# Standard-size digital metal-gear servo

**Who it is for**
- We supply control gear to a large maker of ready-built radio-controlled cars, aircraft and small robots.
- It reviews its suppliers every year and counts returns, so units must behave alike and be repairable.
- Volume: 50,000 a year.

**What it must do**
- Turn a control horn to a commanded angle, over 120 degrees.
- At 7.4 V: 1.1 N m stalled, 0.37 N m for long periods, and 462 degrees per second unloaded (60 degrees in 0.13 s).
- Take the sideways pull of a stall on a 20 mm horn.
- Free play at the horn: 1 degree at most.
- If control fails, stop by itself within 200 degrees of total travel.

**What it must fit**
- Frame opening 41 x 20.7 mm, with 3 mm screws at 49 x 10 mm.
- At most 30 mm below the frame's upper face, 20 mm above it including the shaft, and 62 mm long overall.
- Horns with the standard 25-tooth, 5.9 mm spline and a central M3 screw.
- A receiver outlet with three 0.64 mm square pins at 2.54 mm pitch, supply in the middle. It gives 6 to 7.4 V and up to 3 A.
- Standard servo pulses, 1520 microseconds at neutral.
- Lead at least 240 mm long.

**Other limits**
- Mass: 70 g at most, without the horn.
- Outdoor use in dust and vibration, 0 to 40 °C.
- The gears can be reached with one ordinary screwdriver.

---

**A narrow window for the ratio**

Peak output power is a quarter of stall torque times free speed: 1.1 N m x 8.1 rad/s / 4 = 2.2 W. The opening is 20.7 mm wide, so a motor of about 17 mm diameter is the largest that leaves walls beside it. I take a brushed iron-core motor, 17 x 18 mm, with 8.5 mN m stalled, 16,000 rpm free and 2.4 A at 7.4 V.

Speed allows a ratio of at most 16,000 / 77 = 208. Allowing 0.9 efficiency at each of four meshes, torque needs at least 1.1 / (0.0085 x 0.656) = 197. I choose 12:46, 12:48, 12:48 and 13:42, which is 198:1. With that assumed efficiency it meets both, with almost nothing spare on torque.

Three meshes would save a gear, but each would need 5.8:1. The last wheel would then have about 76 teeth, or 30 mm at module 0.4, and the case is 17.8 mm wide inside. With 42 teeth the output wheel is 17.3 mm over its tips and already fills that width.

**Four meshes above the motor**

With every gear on its own axis in a row, the centres add up to 37.7 mm before I count the end wheels and the motor. So I fold the train. Gears 1 and 3 turn on one centre pin, gear 2 on a far pin 9 mm away, and the motor stands upright almost under the far pin. Gear 2 is a hat over a hollow post in the deck, and the motor pinion runs inside that post.

The first three meshes are module 0.3 and the last is 0.4, where the tooth force is 1.1 / 0.0084 = 131 N. Twelve teeth at 20 degrees would be undercut, so the pinions are shifted outward by 0.4 module and the wheels inward by the same, which keeps the centres standard.

The wheels are hard-anodised 7075 aluminium, hobbed. In steel the three would weigh about 7 g; in aluminium they weigh under 3 g. Steel pinions are pressed into them. The third pinion meets hardened steel at about 1,500 MPa on the flanks, so it is case-hardened 16MnCr5, as is the first. The second is 42CrMo4 and drives an aluminium wheel. That wheel's flanks see roughly 850 MPa stalled, which is a lot for aluminium. The motor pinion carries only 4.7 N and is brass.

The pins are hardened 100Cr6, 1.99 mm. Brass bushes spread their load into the plastic at three of the four ends; the far pin's foot sits directly in the deck.

**Holding the shaft against the horn**

A stall on a 20 mm horn pulls with 55 N. I take it at the shaft's tip, 6.9 mm above the middle of the upper bearing, with 8.9 mm between bearings. The tooth force along its line of action is 139 N. In their worst directions the lower bearing takes 110 + 43 = 153 N and the upper 29 + 98 = 127 N. Two MR106 ball bearings, rated 218 N static, cover this.

The lower bearing sits in a cup inside the output wheel and stands on a post of the deck. Placed wholly under the wheel it would cost 1.4 mm of height. The sensor's shaft comes up through the post. At the post's foot the bending stress would be 153 N x 3.3 mm / 29 mm³ = 17 MPa with no ribs, and four ribs tie it to the side walls. Outer rings are pressed in on the bench and inner rings slide with 0.01 mm of play, so no press force passes through the balls.

Spline, wheel, bearing cup and stop peg are one piece of 420 stainless, injection moulded from metal powder, then tapped, hobbed, hardened and ground at the bearing seats. A separate shaft would need a joint for 1.1 N m just where the cup and the sensor's drive already take the room.

The peg meets two blocks in the top cover at 90 degrees each way. That is inside the potentiometer's 220 degrees. Stalled, it presses with 1.1 / 0.0062 = 177 N. The peg is round and the block flat, so they touch along a line about 1.7 mm high, and over 400 MPa there will dent the nylon. Flats 1.5 mm wide on the peg would make it 177 / (1.5 x 1.7) = 69 MPa; they aren't in the model yet. A forked acetal key joins output and sensor; its jaws spring onto the sensor's flats, so this link adds no play.

**A case that carries heat**

At a third of stall current the winding gives off 0.8² x 3.1 = 2 W. A nylon middle case would hold the motor, but it conducts several hundred times worse than aluminium. A whole case in aluminium would mean machining the post and seats on every unit, even if it were cast. So the middle is a 6063 sleeve with a cradle bored 17.2 mm round the motor, cut from an extrusion, and the other three layers are moulded in PA6-GF30. Their walls carry draft, and lips locate every joint. The lip between deck and top cover has only 0.01 mm of play a side, because it lines up the two output bearings.

Fully stalled, the motor turns 7.4 x 2.4 = 18 W into heat, and a jammed linkage could keep it there until the winding burns out and the sleeve burns a hand. So when the output has stood still for a short time with the bridge on for more than two fifths of the time, the controller must drop to that share, a function still missing from the model. Cold, it gives 0.4 x 2.4 = 0.96 A and 0.96² x 3.1 = 2.9 W. With the winding 50 K warmer its resistance is a fifth higher, and 0.96 / 1.2 = 0.8 A is left. How short is to be found by test, and the servo may then yield to a load above 0.37 N m.

The top cover carries the tabs: 56 mm over both, with 4.5 mm holes at 48.6 x 9.6 mm. These take 3 mm screws at 49 x 10 mm.

**Wires and board**

One board lies flat beside the motor, trapped between bottom cover and sleeve. It holds the controller and an H-bridge. Two wires go to the motor and three to the sensor; the sensor wires are folded once so that the board comes out of the sleeve for soldering. The 265 mm lead leaves through a soft boot astride the lowest joint, and closing the case squeezes the boot onto the lead. The boot stands 4.6 mm out from the wall, so the servo has to go into its frame tilted, lead end first, and in a thick frame the soft boot must flex as well.

**Building and opening it**

Pinions, bearings, bushes and key are pressed in first. Sensor and motor are screwed under the deck, the sleeve slides over them, and the board, boot and bottom cover follow. Then gears 1 and 2, the output gear at mid-travel and gear 3 drop in from above. After greasing, the top cover slides over shaft and pins. Four 2 x 32 screws from below hold the whole stack, with about 6 mm of thread in the top cover. Taking them out frees the cover by hand, but it also loosens the sleeve and the bottom, so a repairer must hold the stack together.

**Against the brief**

- Stall torque: 1.1 N m by calculation, with no real margin; to be tested.
- Lasting 0.37 N m: the 0.8 A left after a stall, with the winding 50 K warmer, gives just that, 1.1 x 0.8 / 2.4, if the gears are as efficient as assumed. A still hotter winding would give less. Torque at that current and motor temperature are to be tested; if torque is short, the share must rise as far as the heat allows.
- Speed: 16,000 / 198 = 81 rpm by calculation, or 0.124 s for 60 degrees. That leaves only 5% for friction in the gears and for starting up; to be tested. If speed or stall torque falls short, the motor must be stronger, as the ratio has no room.
- Travel: met, 120 degrees. The hard stops are 180 degrees apart, within 200, but aren't shown to hold: the peg needs its flats first. How the stops then stand a stall or a hit at full speed is to be tested.
- Side pull: met by calculation at the worse bearing, 153 N against 218 N, and in its post, 17 MPa against about 100 MPa for moist PA6-GF30; the cover's joint is to be tested.
- Free play: estimated at 0.9 degrees; to be tested. Above 1 degree, the last mesh must be cut closer.
- Frame: sizes met. The body is 40.5 x 20.2 mm in 41 x 20.7, 26.6 mm of 30 goes below the frame's face and 16.7 mm of 20 above, and the length is 56 mm of 62. Passing the boot through a thick frame is to be tested.
- Horn and plug: met, 25 teeth on 5.9 mm with an M3 thread, and three sockets at 2.54 mm for 0.64 mm pins, supply in the middle.
- Supply: 2.4 A stalled, or 2.6 A at 0 °C, met. In a plain reversal at full speed the motor's own voltage would add to the supply's, and the short peak would come near 2 x 2.4 = 4.8 A, against 3 A. So the controller must first brake the motor to a tenth of its free speed, by shorting it through the bridge, which makes reversals a little slower and has yet to be added. That would leave 2.4 x 1.1 = 2.6 A, but 2.9 A at 0 °C: too close to call, so it may have to brake to standstill. The peak that remains is to be tested, as is pulse response.
- Lead: met, 265 mm less about 6 mm inside the case, against 240 mm.
- Mass: met, 62 g against 70 g.
- Access to the gears: met, four cross-recess screws.
- Dust, vibration and temperature: to be tested.
- 50,000 a year: the processes suit it, but moulding seldom holds the 0.01 mm at the cover's lip, which may need machining; not costed. How alike units behave is to be measured on a first batch.

Some weak spots stay open. The third wheel may wear under repeated stalls; unless tests clear it, it must be steel, which would add about 2.3 g, still within the limit. The second pinion's press fit is estimated to hold 0.116 N m when warm and at its loosest, against 0.106 N m stalled; that is thin for an estimate, so it needs a knurl or a longer seat. The shaft has no water seal; the buyer must say whether outdoor use includes rain, which would call for one. There is no brake, so only motor current holds a load.

design.py (build123d, millimetres) builds the pieces and their assembly, and ends with product, the parts list, where each made piece names the folder of its shop programs. Its other words: bodies: what moves as one, the first standing still; joins: how the copies of a body hold; joints: a tree, each at 0 in the pose drawn; couples: gears, screws, belts and cables; cables: drawn only; order: each copy with the way it comes from, and how far; show: about six seconds of the product at work; yearly: how many are made in a year; spec: the ratings, loads, sizes and flows of such a product; drives: what moves each axis; tools: tool points with their payload. Part 1 of 2:

FILE: design.py
"""Standard-size digital servo: 1.1 N m at 7.4 V, 120 degrees of travel, 198:1 in four spur meshes.

The output shaft is upright, the long side lies along y, and the lead leaves toward -y.
Names that end in _Z are heights above the underside of the case.
"""
from math import acos, cos, pi, radians, sin, tan
from typing import NamedTuple

from build123d import *


# ---------------------------------------------------------------- case
WIDTH, LENGTH, HEIGHT = 20.2, 40.5, 38
SLEEVE_Z, DECK_Z, SEAM_Z, SHOULDER_Z = 5, 20.2, 26.4, 35.5
CORNER_R, SLEEVE_CORNER_R, EDGE_R, SMALL_EDGE_R = 0.6, 1, 0.4, 0.2
DRAFT, SHORT_DRAFT = 0.5, 1
WALL, INSIDE_R = 1.2, 0.3
INNER_W, INNER_L = WIDTH - 2 * WALL, LENGTH - 2 * WALL
LIP, LIP_H, LIP_PLAY, LIP_LEAD = 0.8, 0.8, 0.1, 0.3  # locating lips at the three joints
COVER_LIP_PLAY = 0.01  # the lip under the top cover is a close pilot, which lines up the two bearings
PORT_D = 2.4  # screw channels in the corners of the sleeve
SCREW_DX, SCREW_DY = INNER_W - PORT_D, INNER_L - PORT_D
SCREW_D, SCREW_HOLE_D, SCREW_PILOT_D, SCREW_PITCH, POST_R = 2, 2.2, 1.7, 0.6, 2
CASE_SCREW_L, CASE_HEAD_D, SCREW_HEAD_D, SCREW_HEAD_H = 32, 3.8, 3.5, 1.3
NOTCH, NOTCH_R, NOTCH_Z = 4.4, 1.5, 1.4  # corner notches for the screw heads
BASE_BEVEL, BASE_BEVEL_H = 0.5, 1.2

# mounting tabs for the standard servo frame: opening 41 x 20.7, holes about 49 x 10
TAB_Z, TAB_T, TAB_W, TAB_SPAN, TAB_R = 26.6, 2.6, 19.4, 56, 1.7
MOUNT_D, MOUNT_DX, MOUNT_DY, MOUNT_SLOT = 4.5, 9.6, 48.6, 2.5
RIB_T, RIB_H, RIB_RUN = 1, 1.8, 6.6

# top of the cover
PLATFORM_D, PLATFORM_Z, HOUSING_W, PLATFORM_BLEND = 20, 37.5, 17.5, 4
PAD_Y, PAD_L, PAD_NOSE_D, NOSE_BLEND = 8.2, 13.2, 4.7, 0.3
BULGE_D, BULGE_Z, BULGE_BLEND = 13.8, 37.3, 2
BOSS_D, BOSS_Z, BOSS_STEP_D, BOSS_STEP_Z, SHAFT_HOLE_D = 12.8, 38.8, 10.6, 39, 6.3
RECESS_W, RECESS_L, RECESS_R, RECESS_H = 16.2, 11.4, 1.3, 0.3
LABEL_W, LABEL_L, LABEL_R, LABEL_T = 15.8, 10.8, 1.2, 0.2
HOUSING_WALL, CEILING_Z, BUSH_BOSS_D = 1.1, 36.3, 5.8


# ---------------------------------------------------------------- gear train
class Gear(NamedTuple):
    module: float
    teeth: int
    shift: float
    backlash: float
    z: float  # underside of the teeth
    face: float

    @property
    def pitch_d(self):
        return self.module * self.teeth

    @property
    def tip_d(self):
        return self.module * (self.teeth + 2 + 2 * self.shift)

    @property
    def root_d(self):
        return self.module * (self.teeth - 2.5 + 2 * self.shift)

    @property
    def top(self):
        return self.z + self.face


PRESSURE_ANGLE, SHIFT = 20, 0.4
PINION_LASH, OUTPUT_LASH, WHEEL_LASH = 0.01, 0.02, 0.04  # anodising gives the aluminium wheels 0.025 back
FIRST_LASH = 0.06  # the first mesh also takes up the motor's play in its seat
FINE, COARSE = 0.3, 0.4
MOTOR_PINION = Gear(FINE, 12, SHIFT, PINION_LASH, 23.5, 2.2)
WHEEL_1 = Gear(FINE, 46, -SHIFT, FIRST_LASH, 24.5, 1)
PINION_1 = Gear(FINE, 12, SHIFT, PINION_LASH, WHEEL_1.top, 2.05)
WHEEL_2 = Gear(FINE, 48, -SHIFT, WHEEL_LASH, 25.8, 1.5)
PINION_2 = Gear(FINE, 12, SHIFT, PINION_LASH, 31.1, 3.7)
WHEEL_3 = Gear(FINE, 48, -SHIFT, WHEEL_LASH, 31.4, 3.2)
PINION_3 = Gear(COARSE, 13, SHIFT, PINION_LASH, 27.6, 3.8)
OUTPUT_WHEEL = Gear(COARSE, 42, -SHIFT, OUTPUT_LASH, PINION_3.z, 3.5)
MESHES = [(MOTOR_PINION, WHEEL_1), (PINION_1, WHEEL_2), (PINION_2, WHEEL_3), (PINION_3, OUTPUT_WHEEL)]

OUTPUT_Y = -10.1
CENTRE_Y = OUTPUT_Y + (OUTPUT_WHEEL.pitch_d + PINION_3.pitch_d) / 2  # under the nose of the label pad
FAR_Y = CENTRE_Y + (WHEEL_3.pitch_d + PINION_2.pitch_d) / 2  # under the bulge
MOTOR_Y = CENTRE_Y + (WHEEL_1.pitch_d + MOTOR_PINION.pitch_d) / 2

BORE_D = 2
PIN_PLAY = 0.01  # of the ground pins in the cover's bushes, and in the second pinion once it is pressed in
SOFT_BORE_D = BORE_D + 0.01  # the second pinion is reamed over size, for what its wheel squeezes the bore
HARD_BORE_D = BORE_D + 0.02  # the two case-hardened pinions are reamed over size, for what the quench moves
PIN_D, CENTRE_PIN_L, FAR_PIN_L = BORE_D - PIN_PLAY, 14.3, 10
PRESS = 0.02  # on the diameter: the centre pin's foot in the deck's bush
SPIGOT_PRESS, SPIGOT_3_PRESS = 0.025, 0.03  # the pinions in their wheels, pressed in dry: these fits carry the stall torque
PLASTIC_PRESS = 0.02  # in nylon: the knurled bushes and the far pin, which is caught at both ends
END_PLAY, LEAD, PIN_LEAD, MOUTH_ANGLE = 0.05, 0.15, 0.3, 60
MOUTH = 2 * PIN_LEAD * tan(radians(MOUTH_ANGLE / 2))  # a pin's bore is so much wider where the pin enters
SPIGOT_D, SPIGOT_3_D = 3, 4  # bores of the wheels
HAT_D, HAT_BORE_D, HAT_TOP, HAT_SPIGOT_OUT = 9.4, 7.6, 1.5, 0.3
BUSH_D, BUSH_L = 3.5, 2
DECK_BUSH_Z, COVER_BUSH_Z = WHEEL_1.z - END_PLAY - BUSH_L, PINION_2.top + 2 * END_PLAY
PIN_FOOT_L, PIN_TOP_Z = BUSH_L - LEAD, DECK_BUSH_Z + CENTRE_PIN_L

# ---------------------------------------------------------------- output
SPLINE_TEETH, SPLINE_D, SPLINE_ROOT_D = 25, 5.9, 5.2  # the standard 25T horn spline, parallel
SPLINE_Z, TIP_Z, TIP_CHAMFER, SPLINE_LAND = 38.5, 43.3, 0.4, 0.1
HORN_D, HORN_PITCH, HORN_DEPTH, HORN_HOLE_DEPTH, HORN_SINK_D = 3, 0.5, 6, 8, 3.7  # M3 horn screw
# two MR106 of 218 N static rating; stalled, with 55 N on the horn, the lower takes 150 N and the upper 130 N
BEARING_BORE, BEARING_D, BEARING_W = 6, 10, 3
UPPER_BEARING_Z, LOWER_BEARING_Z = 34.9, 26
# the outer rings are pressed in on the bench and the inner rings slide, so no press passes through the balls
CUP_PRESS, SEAT_PRESS, RING_SLIP = 0.006, 0.03, 0.01  # in the steel cup, in the nylon cover, on shaft and post
RING_T, RELIEF_H, SHAFT_END_PLAY = 0.45, 0.2, 0.15  # the play keeps the case screws from loading the bearings
HUB_D, NECK_D = 14, 6.8
STOP_D, STOP_H, STOP_RADIUS = 2.2, 2.3, 6.2  # peg on the output wheel
STOP_BLOCK_T, STOP_BLOCK_Z, STOP_CORE_D = 3.4, 31.5, 1.3  # the peg meets these cored blocks at 90 degrees each way

# forked key between the output and the potentiometer
KEY_W, KEY_T, KEY_H, KEY_R, KEY_PRESS = 4, 3.4, 3.9, 0.4, 0.04
JAW_L, JAW_GAP, JAW_PAD_H, JAW_ROOM = 2.6, 2, 0.6, 0.15
JAW_GRIP = 0.1  # the pads stand so much closer than the flats of the shaft: each presses with about 10 N
KEY_Z = LOWER_BEARING_Z + BEARING_W + RELIEF_H

# ---------------------------------------------------------------- deck
FLOOR_UNDER_Z, FLOOR_Z, PILOT_PLAY = 22.6, 24.2, 0.05
MOTOR_PILOT_PLAY = 0.02  # the motor's seat sets the centres of the first mesh
HOOD_D, HOOD_Z, HOOD_ROOF_Z, FAR_POST_D, GEAR_GAP = 7, 26.9, 25.9, 5, 0.15
FAR_POST_Z = PINION_2.z - HAT_TOP - HAT_SPIGOT_OUT - END_PLAY
OUTPUT_POST_D, OUTPUT_POST_Z, POST_FOOT_R = 6.8, 28.9, 0.4
POST_RIB_T, POST_RIB_Z, POST_RIB_ANGLES, POST_RIB_R = 1.4, 25.7, (14, -24), 0.5

# ---------------------------------------------------------------- motor and sensor
MOTOR_D, MOTOR_L, MOTOR_Z = 17, 18, 21.6  # MOTOR_Z is its front face
MOTOR_PILOT_D, MOTOR_PILOT_H, MOTOR_SHAFT_D, MOTOR_TAIL_H = 5, 1, 2, 1
MOTOR_SCREW_DX, MOTOR_SCREW_D, MOTOR_SCREW_L, MOTOR_HOLE_D, MOTOR_TAP_DEPTH = 11, 1.6, 5, 1.8, 3
MOTOR_TAG_DX, MOTOR_TAG_H, MOTOR_BAY = 11, 1.7, 8
ARMATURE_D, ARMATURE_L, COMMUTATOR_D, MOTOR_KNURL_D = 11.4, 8, 4, 2.05
CRADLE_D, WEB_T = MOTOR_D + 0.2, 1.2
POT_W, POT_L, POT_H, POT_PILOT_D, POT_PILOT_H = 9.4, 11, 4.6, 4, 1
POT_Z, POT_COLLAR_D = MOTOR_Z, 7.2  # its face lies on a collar under the floor, which takes its pilot
POT_SHAFT_D, POT_FLATS, POT_FLAT_Z, POT_TIP_Z = 3, 1.8, 28.7, 31.2
POT_TAG_PITCH, POT_TAG_Y, POT_TAG_H = 2.5, 4.5, 1.5
POT_SCREW_DX, POT_SCREW_L, POT_EAR_T, POT_BLOCK, POT_PLAY = 13.6, 5, 0.7, 4.1, 0.1
POT_BACK_Z = POT_Z - POT_H

# ---------------------------------------------------------------- board
BOARD_W, BOARD_L, BOARD_T, BOARD_R = 17.4, 17, 1, 1
BOARD_Y, BOARD_Z, BOARD_PLAY = -7.8, 6, 0.15
TOP_REBATE, BOTTOM_REBATE = 1, BOARD_Z + BOARD_T + BOARD_PLAY - SLEEVE_Z
BASE_LIP_Z = 6.8
LEAD_PADS = [(-2.2, -7), (0, -7), (2.2, -7)]  # signal, supply, ground
MOTOR_PADS = [(-6.7, 6.1), (6.7, 6.1)]
POT_PADS = [(-6.7, -5.1), (-6.7, -3.3), (-6.7, -1.5)]  # 3.3 V, wiper, ground
LEAD_HOLE_D, MOTOR_WIRE_HOLE_D, POT_HOLE_D = 1, 0.9, 0.7

# ---------------------------------------------------------------- boot, lead and plug
BOOT_Z, BOOT_NOSE_W, BOOT_NOSE_H, BOOT_OUT = 4.4, 5.3, 2.6, 4.6
BOOT_FLANGE_W, BOOT_FLANGE_H, BOOT_FLANGE_T, BOOT_R = 7, 4, 1.4, 0.5
BOOT_STEP_W, BOOT_STEP_H, BOOT_STEP_T = 6.1, 3.2, 0.4
BOOT_NECK_W, BOOT_NECK_H, BOOT_INNER_T = 5.4, 2.8, 1  # the opening in the case
BOOT_SQUEEZE = 0.3  # the neck is so much higher than its opening: the case screws clamp it on the lead
WIRE_D, MOTOR_WIRE_D, POT_WIRE_D = 1.3, 1, 0.7
POT_WIRE_BEND, POT_WIRE_FOLD_Y = 2.5, -5
BOOT_SLOT = (3 * WIRE_D - 0.05, WIRE_D - 0.1)
COIL_Y, COIL_R, COIL_PITCH, COIL_TURNS = -50, 5, 7, 6.5
PLUG_W, PLUG_L, PLUG_T, PLUG_PITCH = 7.9, 14, 2.6, 2.54  # three-way servo plug for 0.64 mm square pins
PLUG_WAY, PLUG_MOUTH, PLUG_FRONT = 1.8, 1, 0.8
PLUG_X, PLUG_Y = -COIL_PITCH * COIL_TURNS - 3, COIL_Y + 21

# ---------------------------------------------------------------- ratings at 7.4 V
TRAVEL, STALL_NM, SPEED = 120, 1.1, 462
STALL_AMPS, VOLTS = 2.4, 7.4

UP = (Align.CENTER, Align.CENTER, Align.MIN)
DOWN = (Align.CENTER, Align.CENTER, Align.MAX)


def levels(base):
    """Sketch planes by their height in the case, for a piece whose origin lies at the height base."""
    return lambda z, down=False: Plane((0, 0, z - base), x_dir=(1, 0, 0) if not down else (-1, 0, 0), z_dir=(0, 0, -1 if down else 1))


def polar(radius, angle):
    return radius * cos(angle), radius * sin(angle)


def top_edges(builder):
    return builder.faces().sort_by(Axis.Z)[-1].outer_wire().edges()


def bottom_edges(builder):
    return builder.faces().sort_by(Axis.Z)[0].outer_wire().edges()


def long_edges(edges):
    return [edge for edge in edges if edge.length > WIDTH / 2]


def drafted(sketch, plane, depth):
    """A prism that narrows away from that plane."""
    prism = Solid.extrude(plane * sketch.face(), plane.z_dir * depth)
    return prism.draft([f for f in prism.faces() if abs(f.normal_at().Z) < 0.5], plane, DRAFT)


def pocket(sketch, plane, depth):
    """A moulded pocket that opens on that plane: drafted, with a radius round its floor."""
    prism = drafted(sketch, plane, depth)
    return prism.fillet(INSIDE_R, prism.faces().sort_by(Axis(plane.origin, plane.z_dir))[-1].edges())


def gear_outline(gear):
    """Involute teeth, the first on +x."""
    alpha = radians(PRESSURE_ANGLE)
    base, root, tip = gear.pitch_d / 2 * cos(alpha), gear.root_d / 2, gear.tip_d / 2
    foot = max(base, root)
    thickness = gear.module * (pi / 2 + 2 * gear.shift * tan(alpha)) - gear.backlash

    def half(radius):
        roll = acos(base / radius)
        return thickness / gear.pitch_d + tan(alpha) - alpha - tan(roll) + roll

    with BuildSketch() as tooth:
        with BuildLine():
            for side in (-1, 1):
                ThreePointArc(*[polar(r, side * half(r)) for r in (foot, (foot + tip) / 2, tip)])
                Line(*[polar(r, side * half(foot)) for r in (root - gear.module, foot)])
            ThreePointArc(*[polar(tip, side * half(tip)) for side in (-1, 0, 1)])
            Line(*[polar(root - gear.module, side * half(foot)) for side in (-1, 1)])
        make_face()
    with BuildSketch() as outline:
        Circle(root)
        with PolarLocations(0, gear.teeth):
            add(tooth.sketch)
    return outline.sketch


def spline_points():
    """Straight-sided serrations."""
    step, tip, root = 2 * pi / SPLINE_TEETH, SPLINE_D / 2, SPLINE_ROOT_D / 2
    land = SPLINE_LAND / SPLINE_D
    corners = [(tip, -land), (tip, land), (root, step / 2 - land), (root, step / 2 + land)]
    return [polar(radius, k * step + angle) for k in range(SPLINE_TEETH) for radius, angle in corners]


def lip_outline(play=LIP_PLAY):
    """The outside of a locating lip; its corners are open for the screws."""
    with BuildSketch() as lip:
        Rectangle(INNER_W - 2 * play, INNER_L - 2 * play)
        with GridLocations(INNER_W, INNER_L, 2, 2):
            RectangleRounded(2 * PORT_D, 2 * PORT_D, PORT_D / 2, mode=Mode.SUBTRACT)
    return lip.sketch


def room_outline(inset, motor_bays=False, boot_bay=False):
    """The room inside the walls, less the four screw posts; in a bay the wall has no lip."""
    post = 2 * POST_R + PORT_D
    with BuildSketch() as room:
        Rectangle(INNER_W - 2 * inset, INNER_L - 2 * inset)
        if motor_bays:
            with Locations((0, MOTOR_Y)):
                Rectangle(INNER_W, MOTOR_BAY)
                Rectangle(MOTOR_BAY, INNER_L - 2 * MOTOR_Y)
        if boot_bay:
            with Locations((0, -INNER_L / 2)):
                Rectangle(BOOT_FLANGE_W + 0.4, 2 * BOOT_INNER_T, align=(Align.CENTER, Align.MIN))
        with GridLocations(INNER_W, INNER_L, 2, 2):
            RectangleRounded(post, post, POST_R, mode=Mode.SUBTRACT)
    return room.sketch


def sleeve_section(cradle_d):
    """The extruded section: a tube with the motor's cradle and four open screw channels."""
    rib = 1.2
    with BuildSketch() as room:
        with Locations((0, (MOTOR_Y - INNER_L / 2) / 2)):
            RectangleRounded(INNER_W, MOTOR_Y + INNER_L / 2, PORT_D / 2)
        with Locations((0, MOTOR_Y)):
            Circle(CRADLE_D / 2 + WEB_T, mode=Mode.SUBTRACT)
        fillet([v for v in room.vertices() if v.Y > 0], 0.7)
        with Locations((0, -(SCREW_DY - PORT_D - rib) / 2)), GridLocations(INNER_W, 0, 2, 1):
            SlotOverall(3, rib, mode=Mode.SUBTRACT)
        with Locations((0, -INNER_L / 2)), GridLocations(SCREW_DX - PORT_D - rib, 0, 2, 1):
            SlotOverall(3, rib, rotation=90, mode=Mode.SUBTRACT)
    with BuildSketch() as cradle:
        with Locations((0, MOTOR_Y)):
            Circle(cradle_d / 2)
        with Locations((0, SCREW_DY / 2)):
            SlotCenterToCenter(SCREW_DX, PORT_D)
        fillet([v for v in cradle.vertices() if v.Y > MOTOR_Y + 1 and abs(v.X) < SCREW_DX / 2 - 1], 0.5)
    with BuildSketch() as section:
        RectangleRounded(WIDTH, LENGTH, SLEEVE_CORNER_R)
        add([room.sketch, cradle.sketch], mode=Mode.SUBTRACT)
    return section.sketch


# ================================================================ case
def make_bottom_cover():
    at = levels(0)
    with BuildPart() as cover:
        with BuildSketch(at(SLEEVE_Z, down=True)):
            RectangleRounded(WIDTH, LENGTH, SLEEVE_CORNER_R)
        extrude(amount=SLEEVE_Z, taper=DRAFT)
        chamfer(bottom_edges(cover), BASE_BEVEL, BASE_BEVEL_H, reference=cover.faces().sort_by(Axis.Z)[0])
        extrude(at(SLEEVE_Z) * lip_outline(), amount=BASE_LIP_Z - SLEEVE_Z)
        chamfer(long_edges(top_edges(cover)), LIP_LEAD)
        room = room_outline(LIP + LIP_PLAY, motor_bays=True, boot_bay=True)
        add(pocket(room, at(BASE_LIP_Z, down=True), BASE_LIP_Z - WALL), mode=Mode.SUBTRACT)
        # the floor steps up over the notches of the screw heads
        with BuildSketch(at(WALL)):
            with GridLocations(WIDTH, LENGTH, 2, 2):
                RectangleRounded(2 * (NOTCH + WALL), 2 * (NOTCH + WALL), NOTCH_R + WALL)
            Rectangle(INNER_W, INNER_L, mode=Mode.INTERSECT)
        extrude(amount=NOTCH_Z)
        with BuildSketch(at(0)):
            with GridLocations(WIDTH, LENGTH, 2, 2):
                RectangleRounded(2 * NOTCH, 2 * NOTCH, NOTCH_R)
        extrude(amount=NOTCH_Z, taper=SHORT_DRAFT, mode=Mode.SUBTRACT)
        with GridLocations(SCREW_DX, SCREW_DY, 2, 2):
            Cylinder(SCREW_HOLE_D / 2, BASE_LIP_Z, align=UP, mode=Mode.SUBTRACT)
        # the board lies in a step of the lip
        with Locations((0, BOARD_Y, BOARD_Z)):
            Box(WIDTH, BOARD_L + 2 * BOARD_PLAY, BOARD_T, align=UP, mode=Mode.SUBTRACT)
        with Locations((0, -SCREW_DY / 2, BOARD_Z)), GridLocations(INNER_W, 0, 2, 1):
            Box(2 * PORT_D, 2 * POST_R, BOARD_T, align=UP, mode=Mode.SUBTRACT)
        with Locations((0, -LENGTH / 2, BOOT_Z - BOOT_NECK_H / 2)):
            Box(BOOT_NECK_W, 4 * WALL, BOOT_NECK_H, align=UP, mode=Mode.SUBTRACT)
    return cover.part


def make_sleeve():
    at, height = levels(SLEEVE_Z), DECK_Z - SLEEVE_Z
    with BuildPart() as sleeve:
        extrude(sleeve_section(CRADLE_D), amount=height)
        # cradle and ribs are milled back at both ends, for the lips and the board
        with BuildSketch(at(DECK_Z, down=True)):
            RectangleRounded(INNER_W, INNER_L, PORT_D / 2)
        extrude(amount=TOP_REBATE, mode=Mode.SUBTRACT)
        with BuildSketch(at(SLEEVE_Z)):
            RectangleRounded(INNER_W, INNER_L, PORT_D / 2)
        extrude(amount=BOTTOM_REBATE, mode=Mode.SUBTRACT)
        with Locations((0, -LENGTH / 2, BOOT_Z - SLEEVE_Z)):
            Box(BOOT_NECK_W, 4 * WALL, BOOT_NECK_H, mode=Mode.SUBTRACT)
    return sleeve.part


def make_gear_deck():
    at = levels(DECK_Z)
    lip_bottom, lip_top = DECK_Z - LIP_H, SEAM_Z + LIP_H
    with BuildPart() as deck:
        with BuildSketch(at(DECK_Z)):
            RectangleRounded(WIDTH, LENGTH, CORNER_R)
        extrude(amount=SEAM_Z - DECK_Z, taper=DRAFT)
        extrude(at(lip_bottom) * lip_outline(), amount=LIP_H)
        extrude(at(SEAM_Z) * lip_outline(COVER_LIP_PLAY), amount=LIP_H)
        chamfer(long_edges(top_edges(deck) + bottom_edges(deck)), LIP_LEAD)
        add(pocket(room_outline(LIP + LIP_PLAY), at(lip_top, down=True), lip_top - FLOOR_Z), mode=Mode.SUBTRACT)
        add(pocket(room_outline(LIP + LIP_PLAY, motor_bays=True), at(lip_bottom), FLOOR_UNDER_Z - lip_bottom), mode=Mode.SUBTRACT)
        with Locations(at(lip_bottom)), GridLocations(SCREW_DX, SCREW_DY, 2, 2):
            Cylinder(SCREW_HOLE_D / 2, lip_top - lip_bottom, align=UP, mode=Mode.SUBTRACT)

        # seats of the motor and the potentiometer, and the boss under the centre bush
        with BuildSketch(at(FLOOR_UNDER_Z, down=True)):
            with Locations((0, MOTOR_Y)):
                Circle(HOOD_D / 2)
                SlotCenterToCenter(MOTOR_SCREW_DX, 2 * MOTOR_HOLE_D)
            with Locations((0, CENTRE_Y)):
                Circle(BUSH_BOSS_D / 2)
            with Locations((0, OUTPUT_Y)):
                Circle(POT_COLLAR_D / 2)
        extrude(amount=FLOOR_UNDER_Z - MOTOR_Z, taper=SHORT_DRAFT)
        with Locations(at(MOTOR_Z)), Locations((0, MOTOR_Y)), GridLocations(MOTOR_SCREW_DX, 0, 2, 1):
            Cylinder(MOTOR_HOLE_D / 2, FLOOR_Z - MOTOR_Z, align=UP, mode=Mode.SUBTRACT)
        with Locations(at(DECK_BUSH_Z)), Locations((0, CENTRE_Y)):
            Cylinder(BUSH_D / 2, BUSH_L, align=UP, mode=Mode.SUBTRACT)
        chamfer(deck.edges(Select.LAST).filter_by(GeomType.CIRCLE).sort_by(Axis.Z)[-1], LEAD)

        # hood over the motor pinion, and the far pin's post on it; both are hollowed so that gear 1 drops straight past
        for diameter, top in ((HOOD_D, HOOD_Z), (FAR_POST_D, FAR_POST_Z)):
            with BuildSketch(at(FLOOR_Z)):
                with Locations((0, FAR_Y)):
                    Circle(diameter / 2)
                with Locations((0, CENTRE_Y)):
                    Circle(WHEEL_1.tip_d / 2 + GEAR_GAP, mode=Mode.SUBTRACT)
            extrude(amount=top - FLOOR_Z, taper=DRAFT)
        with BuildSketch(at(MOTOR_Z)), Locations((0, MOTOR_Y)):
            Circle(MOTOR_PILOT_D / 2 + MOTOR_PILOT_PLAY)
        extrude(amount=HOOD_ROOF_Z - MOTOR_Z, taper=DRAFT, mode=Mode.SUBTRACT)
        with Locations(at(PIN_TOP_Z - FAR_PIN_L)), Locations((0, FAR_Y)):
            Cylinder((PIN_D - PLASTIC_PRESS) / 2, FAR_PIN_L, align=UP, mode=Mode.SUBTRACT)
        chamfer(deck.edges(Select.LAST).filter_by(GeomType.CIRCLE).sort_by(Axis.Z)[-1], LEAD)

        # post of the lower bearing, ribbed to the side walls; the potentiometer's shaft runs up through it
        with BuildSketch(at(LOWER_BEARING_Z, down=True)), Locations((0, OUTPUT_Y)):
            Circle(OUTPUT_POST_D / 2)
        extrude(amount=LOWER_BEARING_Z - FLOOR_Z, taper=-DRAFT)
        fillet(deck.edges(Select.LAST).filter_by(GeomType.CIRCLE).sort_by(Axis.Z)[0], POST_FOOT_R)
        with BuildSketch(mode=Mode.PRIVATE) as ribs:
            with Locations((0, OUTPUT_Y)):
                Circle(OUTPUT_POST_D / 2 + SMALL_EDGE_R)
                for angle in POST_RIB_ANGLES:
                    Rectangle(WIDTH, POST_RIB_T, rotation=angle, align=(Align.MIN, Align.CENTER))
                    Rectangle(WIDTH, POST_RIB_T, rotation=180 - angle, align=(Align.MIN, Align.CENTER))
            Rectangle(INNER_W - LIP, INNER_L - LIP, mode=Mode.INTERSECT)
            fillet([v for v in ribs.vertices() if abs(v.X) < OUTPUT_POST_D], POST_RIB_R)
        add(drafted(ribs.sketch, at(FLOOR_Z), POST_RIB_Z - FLOOR_Z))
        with Locations(at(LOWER_BEARING_Z)), Locations((0, OUTPUT_Y)):
            Cylinder((BEARING_BORE - RING_SLIP) / 2, OUTPUT_POST_Z - LOWER_BEARING_Z, align=UP)
        chamfer(deck.edges(Select.LAST).filter_by(GeomType.CIRCLE).sort_by(Axis.Z)[-1], LIP_LEAD)
        with Locations(at(POT_Z)), Locations((0, OUTPUT_Y)):
            Cylinder(POT_PILOT_D / 2 + PILOT_PLAY, POT_PILOT_H + 0.1, align=UP, mode=Mode.SUBTRACT)
        with BuildSketch(at(POT_Z)), Locations((0, OUTPUT_Y)):
            Circle(POT_SHAFT_D / 2 + 0.17)
        extrude(amount=POT_TIP_Z - POT_Z, taper=DRAFT, mode=Mode.SUBTRACT)

        # two blocks clock the potentiometer and take its screws
        with BuildSketch(at(FLOOR_UNDER_Z, down=True)):
            with Locations((0, OUTPUT_Y)), GridLocations(POT_SCREW_DX, 0, 2, 1):
                RectangleRounded(POT_SCREW_DX - POT_W - 2 * POT_PLAY, POT_BLOCK, CORNER_R)
        extrude(amount=FLOOR_UNDER_Z - POT_BACK_Z - POT_EAR_T, taper=DRAFT)
        with Locations(at(POT_BACK_Z)), Locations((0, OUTPUT_Y)), GridLocations(POT_SCREW_DX, 0, 2, 1):
            Cylinder(SCREW_PILOT_D / 2, POT_SCREW_L + SCREW_PITCH, align=UP, mode=Mode.SUBTRACT)
    return deck.part


def make_top_cover():
    at = levels(SEAM_Z)
    root_z, under_shoulder = SHOULDER_Z - 0.5, SHOULDER_Z - WALL
    pad_end, tab_top = PAD_Y + PAD_L / 2, TAB_Z + TAB_T
    stop_y = OUTPUT_Y + (STOP_D + STOP_BLOCK_T) / 2
    with BuildPart() as cover:
        with BuildSketch(at(SEAM_Z)):
            RectangleRounded(WIDTH, LENGTH, CORNER_R)
        extrude(amount=SHOULDER_Z - SEAM_Z, taper=DRAFT)
        fillet(top_edges(cover), EDGE_R)

        # mounting tabs and their ribs
        with BuildSketch(at(TAB_Z)):
            RectangleRounded(TAB_W, TAB_SPAN, TAB_R)
            with GridLocations(MOUNT_DX, MOUNT_DY, 2, 2):
                Circle(MOUNT_D / 2, mode=Mode.SUBTRACT)
            with GridLocations(MOUNT_DX, TAB_SPAN, 2, 2):
                Rectangle(MOUNT_SLOT, TAB_SPAN - MOUNT_DY, mode=Mode.SUBTRACT)
        tabs = extrude(amount=TAB_T, taper=DRAFT, mode=Mode.PRIVATE)
        add(tabs.solid().fillet(SMALL_EDGE_R, top_edges(tabs)))
        slope = RIB_H / RIB_RUN
        with BuildSketch(Plane.YZ.shift_origin((0, 0, tab_top - SEAM_Z))):
            toe, heel = LENGTH / 2 + RIB_RUN + 2, LENGTH / 2 - 1
            with BuildLine():
                Polyline((0, -2 * slope), (toe, -2 * slope), (heel, RIB_H + slope), (0, RIB_H + slope), close=True)
            make_face()
            mirror(about=Plane.YZ)
        ribs = extrude(amount=RIB_T / 2, both=True, mode=Mode.PRIVATE)
        crests = [e for e in ribs.edges() if 0.1 < abs(e.tangent_at(0.5).Z) < 0.9]
        add(ribs.solid().fillet(0.3, crests) & Box(WIDTH, TAB_SPAN - 1, HEIGHT, mode=Mode.PRIVATE))

        # platform, gear housing, bulge, label pad and bearing boss
        with BuildSketch(mode=Mode.PRIVATE) as bulge:
            with Locations((0, FAR_Y)):
                Circle(BULGE_D / 2)
                Rectangle(HOUSING_W - 2 * EDGE_R, pad_end - FAR_Y - SMALL_EDGE_R, align=(Align.CENTER, Align.MIN))
            fillet([v for v in bulge.vertices() if v.Y > FAR_Y + 1 and abs(v.X) < BULGE_D / 2], BULGE_BLEND)
        dome = drafted(bulge.sketch, at(root_z), BULGE_Z - root_z)
        add(dome.fillet(SMALL_EDGE_R, [e for e in top_edges(dome) if e.center().Y > pad_end - 1]))
        with BuildSketch(at(root_z)) as housing:
            with Locations((0, OUTPUT_Y)):
                Circle(PLATFORM_D / 2)
                Rectangle(HOUSING_W, PAD_Y - OUTPUT_Y, align=(Align.CENTER, Align.MIN))
            fillet([v for v in housing.vertices() if OUTPUT_Y + 1 < v.Y < 0], PLATFORM_BLEND)
        platform = extrude(amount=PLATFORM_Z - root_z, taper=SHORT_DRAFT, mode=Mode.PRIVATE)
        add(platform.solid().fillet(SMALL_EDGE_R, [e for e in top_edges(platform) if e.center().Y < PAD_Y - 1]))
        with BuildSketch(at(root_z)) as plan:
            with Locations((0, PAD_Y)):
                RectangleRounded(HOUSING_W, PAD_L, EDGE_R)
            with Locations((0, CENTRE_Y)):
                Circle(PAD_NOSE_D / 2)
            fillet([v for v in plan.vertices() if v.Y > CENTRE_Y + 0.1 and abs(v.X) < PAD_NOSE_D / 2], NOSE_BLEND)
        pad = extrude(amount=HEIGHT - root_z, taper=SHORT_DRAFT, mode=Mode.PRIVATE)
        add(pad.solid().fillet(SMALL_EDGE_R, top_edges(pad)))
        with BuildSketch(at(HEIGHT, down=True)), Locations((0, PAD_Y)):
            RectangleRounded(RECESS_W, RECESS_L, RECESS_R)
        extrude(amount=RECESS_H, mode=Mode.SUBTRACT)
        with BuildSketch(at(PLATFORM_Z)), Locations((0, OUTPUT_Y)):
            Circle(BOSS_D / 2)
        extrude(amount=BOSS_Z - PLATFORM_Z, taper=SHORT_DRAFT)
        fillet(top_edges(cover), SMALL_EDGE_R)
        with Locations(at(BOSS_Z)), Locations((0, OUTPUT_Y)):
            Cone(BOSS_STEP_D / 2, BOSS_STEP_D / 2 - 0.1, BOSS_STEP_Z - BOSS_Z, align=UP)

        # gear room
        with BuildSketch(at(SEAM_Z)):
            RectangleRounded(INNER_W, INNER_L, PORT_D / 2)
        extrude(amount=LIP_H, mode=Mode.SUBTRACT)
        add(drafted(room_outline(0), at(SEAM_Z + LIP_H), under_shoulder - SEAM_Z - LIP_H), mode=Mode.SUBTRACT)
        with BuildSketch(at(under_shoulder)):
            with Locations((0, OUTPUT_Y)):
                Circle(PLATFORM_D / 2 - WALL)
                Rectangle(HOUSING_W - 2 * HOUSING_WALL, pad_end - HOUSING_WALL - OUTPUT_Y, align=(Align.CENTER, Align.MIN))
            with Locations((0, FAR_Y)):
                Circle(BULGE_D / 2 - WALL)
        extrude(amount=CEILING_Z - under_shoulder, taper=SHORT_DRAFT, mode=Mode.SUBTRACT)
        with Locations(at(SEAM_Z)), GridLocations(SCREW_DX, SCREW_DY, 2, 2):
            Cylinder(SCREW_PILOT_D / 2, under_shoulder - SEAM_Z, align=UP, mode=Mode.SUBTRACT)

        # seats of the bushes and the upper bearing, and the stop blocks
        with BuildSketch(at(CEILING_Z, down=True)), Locations((0, CENTRE_Y), (0, FAR_Y)):
            Circle(BUSH_BOSS_D / 2)
        extrude(amount=CEILING_Z - COVER_BUSH_Z - 0.1, taper=SHORT_DRAFT)
        with BuildSketch(at(CEILING_Z, down=True)), Locations((0, OUTPUT_Y)):
            Circle(BOSS_D / 2)
        extrude(amount=CEILING_Z - UPPER_BEARING_Z, taper=SHORT_DRAFT)
        with BuildSketch(at(CEILING_Z, down=True)):
            with Locations((0, stop_y)):
                Rectangle(INNER_W + 0.1, STOP_BLOCK_T)
                Rectangle(BEARING_D + 0.6, STOP_BLOCK_T, mode=Mode.SUBTRACT)
        extrude(amount=CEILING_Z - STOP_BLOCK_Z, taper=DRAFT)
        with BuildSketch(at(STOP_BLOCK_Z)), Locations((0, stop_y)), GridLocations((INNER_W + BOSS_D) / 2 - STOP_CORE_D, 0, 2, 1):
            Circle(STOP_CORE_D / 2)
        extrude(amount=CEILING_Z - STOP_BLOCK_Z, taper=DRAFT, mode=Mode.SUBTRACT)
        with Locations(at(COVER_BUSH_Z)), Locations((0, CENTRE_Y), (0, FAR_Y)):
            Cylinder(BUSH_D / 2, BUSH_L, align=UP, mode=Mode.SUBTRACT)
            Cone(BUSH_D / 2 + 2 * LEAD, BUSH_D / 2, 2 * LEAD, align=UP, mode=Mode.SUBTRACT)
        with Locations(at(UPPER_BEARING_Z)), Locations((0, OUTPUT_Y)):
            Cylinder((BEARING_D - SEAT_PRESS) / 2, BEARING_W, align=UP, mode=Mode.SUBTRACT)
            Cone(BEARING_D / 2 + 0.2, (BEARING_D - SEAT_PRESS) / 2, LIP_LEAD, align=UP, mode=Mode.SUBTRACT)
            Cylinder(BEARING_D / 2 - RING_T, BEARING_W + RELIEF_H, align=UP, mode=Mode.SUBTRACT)
            Cylinder(SHAFT_HOLE_D / 2, TIP_Z - UPPER_BEARING_Z, align=UP, mode=Mode.SUBTRACT)
    return cover.part


def make_label():
    with BuildPart() as label:
        with BuildSketch():
            RectangleRounded(LABEL_W, LABEL_L, LABEL_R)
        extrude(amount=LABEL_T)
    return label.part


def make_cable_boot():
    """The origin lies on the outside of the case wall, and the nose points to -y."""
    steps = [(BOOT_NOSE_W, BOOT_NOSE_H, 0, BOOT_OUT), (BOOT_STEP_W, BOOT_STEP_H, 0, BOOT_FLANGE_T + BOOT_STEP_T),
             (BOOT_FLANGE_W, BOOT_FLANGE_H, 0, BOOT_FLANGE_T), (BOOT_FLANGE_W, BOOT_FLANGE_H, -WALL - BOOT_INNER_T, BOOT_INNER_T)]
    with BuildPart() as boot:
        for wide, high, start, length in steps:
            with BuildSketch(Plane.XZ.offset(start)):
                RectangleRounded(wide, high, BOOT_R)
            extrude(amount=length)
        with BuildSketch(Plane.XZ):
            Rectangle(BOOT_NECK_W, BOOT_NECK_H + BOOT_SQUEEZE)
        extrude(amount=-WALL)
        fillet(boot.faces().sort_by(Axis.Y)[0].edges(), SMALL_EDGE_R)
        with BuildSketch(Plane.XZ.offset(BOOT_OUT)):
            SlotOverall(*BOOT_SLOT)
        extrude(amount=-(BOOT_OUT + WALL + BOOT_INNER_T), taper=-DRAFT, mode=Mode.SUBTRACT)
    return boot.part


# ================================================================ gear train
def toothed_disc(gear, bore):
    """Origin in the middle of its underside; the bore's lead-in is on top."""
    with BuildPart() as disc:
        extrude(gear_outline(gear), amount=gear.face)
        with Locations((0, 0, gear.face)):
            CounterSinkHole(bore / 2, bore / 2 + LEAD, counter_sink_angle=90)
    return disc.part


def pinion(gear, bore, seat_d, spigot_l, teeth_first=False):
    """Teeth from z = 0 up; below them the spigot that is pressed into the wheel. The end that goes onto the pin has the lead-in."""
    with BuildPart() as part:
        extrude(gear_outline(gear), amount=gear.face)
        if teeth_first:
            with Locations((0, 0, gear.face)):
                Cone(gear.tip_d / 2 - PIN_LEAD + gear.face, gear.tip_d / 2 - PIN_LEAD, gear.face, align=DOWN, mode=Mode.INTERSECT)
        Cylinder(seat_d / 2, spigot_l, align=DOWN)
        chamfer(bottom_edges(part), LEAD)
        with Locations(Plane.XY.offset(gear.face) if teeth_first else Plane.XY.offset(-spigot_l).reverse()):
            CounterSinkHole(bore / 2, (bore + MOUTH) / 2, counter_sink_angle=MOUTH_ANGLE)
    return part.part


SPIGOT_1_L, SPIGOT_2_L, SPIGOT_3_L = WHEEL_1.face, HAT_TOP + HAT_SPIGOT_OUT, PINION_2.top - WHEEL_3.z
SEAT_D, SEAT_3_D = SPIGOT_D + SPIGOT_PRESS, SPIGOT_3_D + SPIGOT_3_PRESS  # the spigots as ground


def make_motor_pinion():
    return toothed_disc(MOTOR_PINION, MOTOR_SHAFT_D)


def make_first_wheel():
    return toothed_disc(WHEEL_1, SPIGOT_D)


def make_first_pinion():
    return pinion(PINION_1, HARD_BORE_D, SEAT_D, SPIGOT_1_L)


def make_hat_wheel():
    height = PINION_2.z - WHEEL_2.z
    with BuildPart() as wheel:
        extrude(gear_outline(WHEEL_2), amount=WHEEL_2.face)
        Cylinder(HAT_D / 2, height, align=UP)
        Cylinder(HAT_BORE_D / 2, height - HAT_TOP, align=UP, mode=Mode.SUBTRACT)
        with Locations((0, 0, height)):
            CounterSinkHole(SPIGOT_D / 2, SPIGOT_D / 2 + LEAD, counter_sink_angle=90)
    return wheel.part


def make_second_pinion():
    return pinion(PINION_2, SOFT_BORE_D, SEAT_D, SPIGOT_2_L)


def make_third_wheel():
    return toothed_disc(WHEEL_3, SPIGOT_3_D)


def make_third_pinion():
    return pinion(PINION_3, HARD_BORE_D, SEAT_3_D, SPIGOT_3_L, teeth_first=True)


def make_output_shaft(stock=0.0, lean=0.0):
    """Spline, wheel, stop peg and bearing cup in one piece of bright stainless steel; the peg lies on +x.

    With stock it is the blank as moulded: a plain rim, a cored horn hole, and a journal that leans.
    """
    at = levels(LOWER_BEARING_Z)
    shoulder_z, core_d = UPPER_BEARING_Z - SHAFT_END_PLAY, HORN_D - HORN_PITCH
    journal, cup = (BEARING_BORE - RING_SLIP) / 2 + stock, (BEARING_D - CUP_PRESS) / 2 - stock
    with BuildPart() as shaft:
        with BuildSketch(at(SPLINE_Z)):
            Polygon(*spline_points(), align=None)
        extrude(amount=TIP_Z - SPLINE_Z)
        with Locations(at(TIP_Z)):
            Cone(SPLINE_D / 2 - TIP_CHAMFER + SPLINE_D, SPLINE_D / 2 - TIP_CHAMFER, SPLINE_D, align=DOWN, mode=Mode.INTERSECT)
        with BuildSketch(Plane.XZ) as section:
            neck_foot = NECK_D / 2 + (shoulder_z - OUTPUT_WHEEL.top) * tan(radians(DRAFT))
            corners = [(0, LOWER_BEARING_Z), (HUB_D / 2, LOWER_BEARING_Z), (HUB_D / 2, OUTPUT_WHEEL.top), (neck_foot, OUTPUT_WHEEL.top),
                       (NECK_D / 2, shoulder_z), (journal + lean, shoulder_z), (journal, SPLINE_Z - LIP_LEAD),
                       (SPLINE_D / 2 + 0.005, SPLINE_Z), (0, SPLINE_Z)]
            Polygon(*[(r, z - LOWER_BEARING_Z) for r, z in corners], align=None)
            fillet([v for v in section.vertices() if abs(v.X - neck_foot) < 0.001], SMALL_EDGE_R)
        revolve(axis=Axis.Z)
        with BuildSketch(at(OUTPUT_WHEEL.z)):
            if stock:
                Circle(OUTPUT_WHEEL.tip_d / 2)
            else:
                add(gear_outline(OUTPUT_WHEEL))
        extrude(amount=OUTPUT_WHEEL.face, taper=DRAFT if stock else 0)
        with Locations(at(OUTPUT_WHEEL.top)), Locations((STOP_RADIUS, 0)):
            Cylinder(STOP_D / 2, STOP_H, align=UP)
        chamfer(shaft.edges(Select.LAST).filter_by(GeomType.CIRCLE).sort_by(Axis.Z)[-1], SMALL_EDGE_R)

        # cup of the lower bearing, relieved for its inner ring
        Cylinder(cup, BEARING_W, align=UP, mode=Mode.SUBTRACT)
        Cone(BEARING_D / 2 + LEAD, cup, LIP_LEAD, align=UP, mode=Mode.SUBTRACT)
        Cylinder(BEARING_D / 2 - RING_T, BEARING_W + RELIEF_H, align=UP, mode=Mode.SUBTRACT)

        # pocket of the drive key: room for its jaws, a lead-in, and the seat of its head
        for z, room in ((KEY_Z, JAW_ROOM), (KEY_Z + JAW_L, JAW_ROOM), (KEY_Z + JAW_L + LIP_LEAD, 0), (KEY_Z + KEY_H, 0)):
            with BuildSketch(at(z)):
                RectangleRounded(KEY_W + 2 * room, KEY_T + 2 * room, KEY_R + room)
        loft(ruled=True, mode=Mode.SUBTRACT)
        with Locations(at(TIP_Z)):
            CounterSinkHole((core_d if stock else HORN_D) / 2, HORN_SINK_D / 2, HORN_DEPTH, counter_sink_angle=90)
            Cylinder(core_d / 2, HORN_HOLE_DEPTH, align=DOWN, mode=Mode.SUBTRACT)
    return shaft.part


def make_drive_key():
    """A fork, lying flat, with the tips of its jaws at y = 0. They spring onto the flats of the potentiometer's shaft."""
    side, pad, gap = (KEY_W + KEY_PRESS) / 2, (POT_FLATS - JAW_GRIP) / 2, JAW_GAP / 2
    pad_top = LIP_LEAD + JAW_PAD_H
    with BuildPart() as key:
        with BuildSketch() as fork:
            Polygon((pad + LIP_LEAD, 0), (side, 0), (side, KEY_H - LIP_LEAD), (side - LEAD, KEY_H), (0, KEY_H), (0, JAW_L), (gap, JAW_L),
                    (gap, pad_top + LIP_LEAD), (pad, pad_top), (pad, LIP_LEAD), align=None)
            mirror(about=Plane.YZ)
            fillet([v for v in fork.vertices() if abs(v.Y - JAW_L) < 0.001 and v.X], INSIDE_R)
        extrude(amount=KEY_T, both=True)
        with BuildSketch(Plane.XZ):
            RectangleRounded(KEY_W + KEY_PRESS, KEY_T + KEY_PRESS, KEY_R)
        extrude(amount=-KEY_H, mode=Mode.INTERSECT)
    return key.part


def make_centre_pin():
    """Its foot, at the end with the small chamfer, is pressed into the deck's bush."""
    with BuildPart() as pin:
        Cylinder(PIN_D / 2, CENTRE_PIN_L, align=UP)
        chamfer(top_edges(pin), PIN_LEAD)
        Cylinder((BORE_D + PRESS) / 2, PIN_FOOT_L, align=UP)
        chamfer(bottom_edges(pin), LEAD)
    return pin.part


def make_far_pin():
    with BuildPart() as pin:
        Cylinder(PIN_D / 2, FAR_PIN_L, align=UP)
        chamfer(pin.edges().filter_by(GeomType.CIRCLE), PIN_LEAD)
    return pin.part


def make_pin_bush():
    """Its chamfered end, at z = 0, goes in first."""
    # the knurl that holds it in the plastic is drawn smooth
    with BuildPart() as bush:
        Cylinder((BUSH_D + PLASTIC_PRESS) / 2, BUSH_L, align=UP)
        chamfer(bottom_edges(bush), LEAD)
        with Locations((0, 0, BUSH_L)):
            CounterSinkHole(BORE_D / 2, (BORE_D + MOUTH) / 2, counter_sink_angle=MOUTH_ANGLE)
    return bush.part


def make_control_board():
    with BuildPart() as board:
        with BuildSketch():
            RectangleRounded(BOARD_W, BOARD_L, BOARD_R)
            for pads, hole in ((LEAD_PADS, LEAD_HOLE_D), (MOTOR_PADS, MOTOR_WIRE_HOLE_D), (POT_PADS, POT_HOLE_D)):
                with Locations(*pads):
                    Circle(hole / 2, mode=Mode.SUBTRACT)
        extrude(amount=BOARD_T)
    return board.part


# ================================================================ bought parts
def make_inner_ring():
    with BuildPart() as ring:
        Cylinder(BEARING_BORE / 2 + RING_T, BEARING_W, align=UP)
        Hole(BEARING_BORE / 2)
        chamfer(ring.edges(Select.LAST).filter_by(GeomType.CIRCLE), 0.1)
    return ring.part

def make_outer_ring():
    """With its shields, which hide the balls."""
    with BuildPart() as ring:
        Cylinder(BEARING_D / 2, BEARING_W, align=UP)
        chamfer(ring.edges().filter_by(GeomType.CIRCLE), 0.1)
        with Locations((0, 0, 0), (0, 0, BEARING_W)):
            Cylinder(BEARING_D / 2 - RING_T, 0.3, mode=Mode.SUBTRACT)
        Hole(BEARING_BORE / 2 + RING_T + 0.02)
    return ring.part


def make_motor():
    """Origin in the middle of its front face."""
    with BuildPart() as motor:
        Cylinder(MOTOR_D / 2, MOTOR_L, align=DOWN)
        fillet(motor.edges().filter_by(GeomType.CIRCLE), 0.6)
        Cylinder(MOTOR_PILOT_D / 2, MOTOR_PILOT_H, align=UP)
        chamfer(top_edges(motor), LIP_LEAD)
        with Locations((0, 0, -MOTOR_L)):
            Cylinder(MOTOR_PILOT_D / 2, MOTOR_TAIL_H, align=DOWN)
            with GridLocations(MOTOR_TAG_DX, 0, 2, 1):
                Box(1.5, 0.3, MOTOR_TAG_H, align=DOWN)
        with GridLocations(MOTOR_SCREW_DX, 0, 2, 1):
            Cylinder(MOTOR_SCREW_D / 2, MOTOR_TAP_DEPTH, align=DOWN, mode=Mode.SUBTRACT)
        with Locations((0, 0, -MOTOR_TAP_DEPTH - 0.4)):  # the bore of the magnets
            Cylinder(ARMATURE_D / 2 + 0.3, MOTOR_L - MOTOR_TAP_DEPTH - 1.6, align=DOWN, mode=Mode.SUBTRACT)
        Hole(MOTOR_SHAFT_D / 2 + 0.015)
    return motor.part


def make_motor_rotor():
    with BuildPart() as rotor:
        with Locations((0, 0, MOTOR_PINION.top - MOTOR_Z)):
            Cylinder(MOTOR_SHAFT_D / 2, MOTOR_PINION.top - MOTOR_Z + MOTOR_L + MOTOR_TAIL_H, align=DOWN)
            Cylinder(MOTOR_KNURL_D / 2, MOTOR_PINION.face, align=DOWN)  # knurled for the pinion
        chamfer(top_edges(rotor) + bottom_edges(rotor), SMALL_EDGE_R)
        with BuildSketch(Plane.XY.offset(-MOTOR_TAP_DEPTH - 1.6)):  # three wound poles
            Circle(ARMATURE_D / 2)
            with PolarLocations(ARMATURE_D / 2, 3):
                Rectangle(ARMATURE_D / 2, 1.6, mode=Mode.SUBTRACT)
        extrude(amount=-ARMATURE_L)
        with Locations((0, 0, -MOTOR_TAP_DEPTH - 0.4 - END_PLAY)):  # thrust collar and commutator
            Cylinder(COMMUTATOR_D / 2, MOTOR_L - MOTOR_TAP_DEPTH - 1.6 - 2 * END_PLAY, align=DOWN)
    return rotor.part


def make_potentiometer():
    """Origin in the middle of its mounting face."""
    with BuildPart() as pot:
        with BuildSketch():
            RectangleRounded(POT_W, POT_L, 1)
        extrude(amount=-POT_H)
        with BuildSketch(Plane.XY.offset(-POT_H)):
            SlotCenterToCenter(POT_SCREW_DX, SCREW_HEAD_D + 0.3)
            with GridLocations(POT_SCREW_DX, 0, 2, 1):
                Circle(SCREW_HOLE_D / 2, mode=Mode.SUBTRACT)
        extrude(amount=POT_EAR_T)
        Cylinder(POT_PILOT_D / 2, POT_PILOT_H, align=UP)
        chamfer(top_edges(pot), PIN_LEAD)
        with Locations((0, -POT_TAG_Y, -POT_H)), GridLocations(POT_TAG_PITCH, 0, 3, 1):
            Box(1, 0.3, POT_TAG_H, align=DOWN)
        with Locations((0, 0, 1 - POT_H)):
            Cylinder(POT_SHAFT_D / 2 + 0.02, POT_H + POT_PILOT_H, align=UP, mode=Mode.SUBTRACT)
    return pot.part


def make_potentiometer_shaft():
    at = levels(POT_Z)
    with BuildPart() as shaft:
        with Locations(at(POT_BACK_Z + 1 + END_PLAY)):
            Cylinder(POT_SHAFT_D / 2, POT_FLAT_Z - POT_BACK_Z - 1 - END_PLAY, align=UP)
        with BuildSketch(at(POT_FLAT_Z)):
            Circle(POT_SHAFT_D / 2)
            Rectangle(POT_SHAFT_D + 1, POT_FLATS, mode=Mode.INTERSECT)
        extrude(amount=POT_TIP_Z - POT_FLAT_Z)
        chamfer(top_edges(shaft), LIP_LEAD)
    return shaft.part


def pan_screw(diameter, length, head_d, point):
    """Cross-recessed; the origin lies under the head, and the shank points to -z."""
    with BuildPart() as screw:
        Cylinder(head_d / 2, SCREW_HEAD_H, align=UP)
        fillet(top_edges(screw), 0.8)
        Cylinder(diameter / 2, length, align=DOWN)
        chamfer(bottom_edges(screw), point)
        with BuildSketch(Plane.XY.offset(SCREW_HEAD_H)):
            Rectangle(0.9 * diameter, 0.4)
            Rectangle(0.4, 0.9 * diameter)
        extrude(amount=-0.8, mode=Mode.SUBTRACT)
    return screw.part


def make_case_screw():
    return pan_screw(SCREW_D, CASE_SCREW_L, CASE_HEAD_D, 0.4)


def make_sensor_screw():
    return pan_screw(SCREW_D, POT_SCREW_L, SCREW_HEAD_D, 0.3)


def make_motor_screw():
    return pan_screw(MOTOR_SCREW_D, MOTOR_SCREW_L, 2 * MOTOR_SCREW_D, 0.2)


def make_plug():
    """The wires enter at y = 0, and the mouths look along +y."""
    with BuildPart() as plug:
        with BuildSketch(Plane.XZ) as section:
            Rectangle(PLUG_W, PLUG_T)
            chamfer(section.vertices().group_by(Axis.Y)[0], 0.5)  # keys it in the receiver
        extrude(amount=-PLUG_L)
        for size, depth in ((PLUG_WAY, PLUG_L - PLUG_FRONT), (PLUG_MOUTH, PLUG_L)):
            with BuildSketch(Plane.XZ), GridLocations(PLUG_PITCH, 0, 3, 1):
                Rectangle(size, size)
            extrude(amount=-depth, mode=Mode.SUBTRACT)
        # windows round the three latches
        with BuildSketch(Plane.XY.offset(PLUG_T / 2)), GridLocations(PLUG_PITCH, 0, 3, 1):
            with Locations((0, 8.5)):
                Rectangle(PLUG_WAY, 6)
            with Locations((0, 7)):
                Rectangle(PLUG_MOUTH, 3.4, mode=Mode.SUBTRACT)
        extrude(amount=-PLUG_T / 2, mode=Mode.SUBTRACT)
    return plug.part


def make_plug_contact():
    with BuildPart() as contact:
        with BuildSketch(Plane.XZ.offset(-2)):
            Rectangle(PLUG_WAY, PLUG_WAY)
            Rectangle(PLUG_WAY - 0.4, PLUG_WAY - 0.4, mode=Mode.SUBTRACT)
        extrude(amount=-(PLUG_L - PLUG_FRONT - 2))
    return contact.part


# ================================================================ wiring
def on_board(pad, z):
    return [pad[0], BOARD_Y + pad[1], z]


def lead_wire(way, colour):
    """One core of the flat lead: from its pad through the boot, round the coil and into the plug."""
    x, wall_y, middle = way * WIRE_D, -LENGTH / 2, COIL_R + WIRE_D / 2
    out, back = [0, -1, 0], [0, 1, 0]
    path = [(on_board(LEAD_PADS[way + 1], BOARD_Z), [-0.56 * way, -0.75, -1]),
            ([x, wall_y + WALL + BOOT_INNER_T, BOOT_Z], out), ([x, wall_y - BOOT_OUT, BOOT_Z], out),
            ([x, COIL_Y + 14, BOOT_Z - 1.5], [0, -1, -0.2])]
    for k in range(round(6 * COIL_TURNS) + 1):
        angle, advance = k * pi / 3, COIL_PITCH / (2 * pi * COIL_R)
        path.append(([x - k * COIL_PITCH / 6, COIL_Y - COIL_R * sin(angle), middle - COIL_R * cos(angle)], [-advance, -cos(angle), sin(angle)]))
    way_x = PLUG_X + way * PLUG_PITCH
    path += [([PLUG_X + 1 + way * (WIRE_D + 0.1), COIL_Y + 10, middle], [-0.1, 1, -0.8]),
             ([way_x, PLUG_Y - 1, PLUG_T / 2], back), ([way_x, PLUG_Y + 3, PLUG_T / 2], back)]
    return {"d": WIRE_D, "finish": colour, "through": [["case", point, heading] for point, heading in path]}


def motor_wire(side, colour):
    tag = [(side - 0.5) * MOTOR_TAG_DX, MOTOR_Y - 0.15, MOTOR_Z - MOTOR_L - MOTOR_TAG_H + MOTOR_WIRE_D / 2]
    pad = on_board(MOTOR_PADS[side], BOARD_Z)
    return {"d": MOTOR_WIRE_D, "finish": colour,
            "through": [["case", tag, [0, -1, 0]], ["case", [pad[0], pad[1] + BOARD_Z - tag[2], tag[2]], [0, -1, 0]], ["case", pad, [0, 0, 1]]]}


def sensor_wire(way, colour):
    """Folded once, so that the board comes out of the sleeve for soldering."""
    x, y, z, bend = (way - 1) * POT_TAG_PITCH, OUTPUT_Y - POT_TAG_Y, POT_BACK_Z - POT_TAG_H, POT_WIRE_BEND
    pad = on_board(POT_PADS[way], BOARD_Z + BOARD_T)
    lane = pad[0] + (way - 1) * (POT_WIRE_D + 0.2)
    path = [([x, y, z], [0, 0, -1]), ([x, y + bend, z - bend], [0, 1, 0]), ([x, POT_WIRE_FOLD_Y, z - bend], [0, 1, 0]),
            ([(x + lane) / 2, POT_WIRE_FOLD_Y + 3, (z + pad[2]) / 2], [lane - x, 0, pad[2] - z + 2 * bend]),
            ([lane, POT_WIRE_FOLD_Y, pad[2] + bend], [0, -1, 0]), ([lane, pad[1] + bend, pad[2] + bend], [0, -1, 0]), (pad, [0, 0, -1])]
    return {"d": POT_WIRE_D, "finish": colour, "through": [["case", point, heading] for point, heading in path]}


def place(y, z, turn=0.0, flip=False, x=0.0):
    return Location((x, y, z), (0, 0, turn)) * Location((0, 0, 0), (180 * flip, 0, 0))


def gap_to(angle, gear):
    """The turn that points a tooth gap that way."""
    return angle + 180 / gear.teeth


CASE_SCREWS = [(sx * SCREW_DX / 2, sy * SCREW_DY / 2) for sy in (-1, 1) for sx in (-1, 1)]
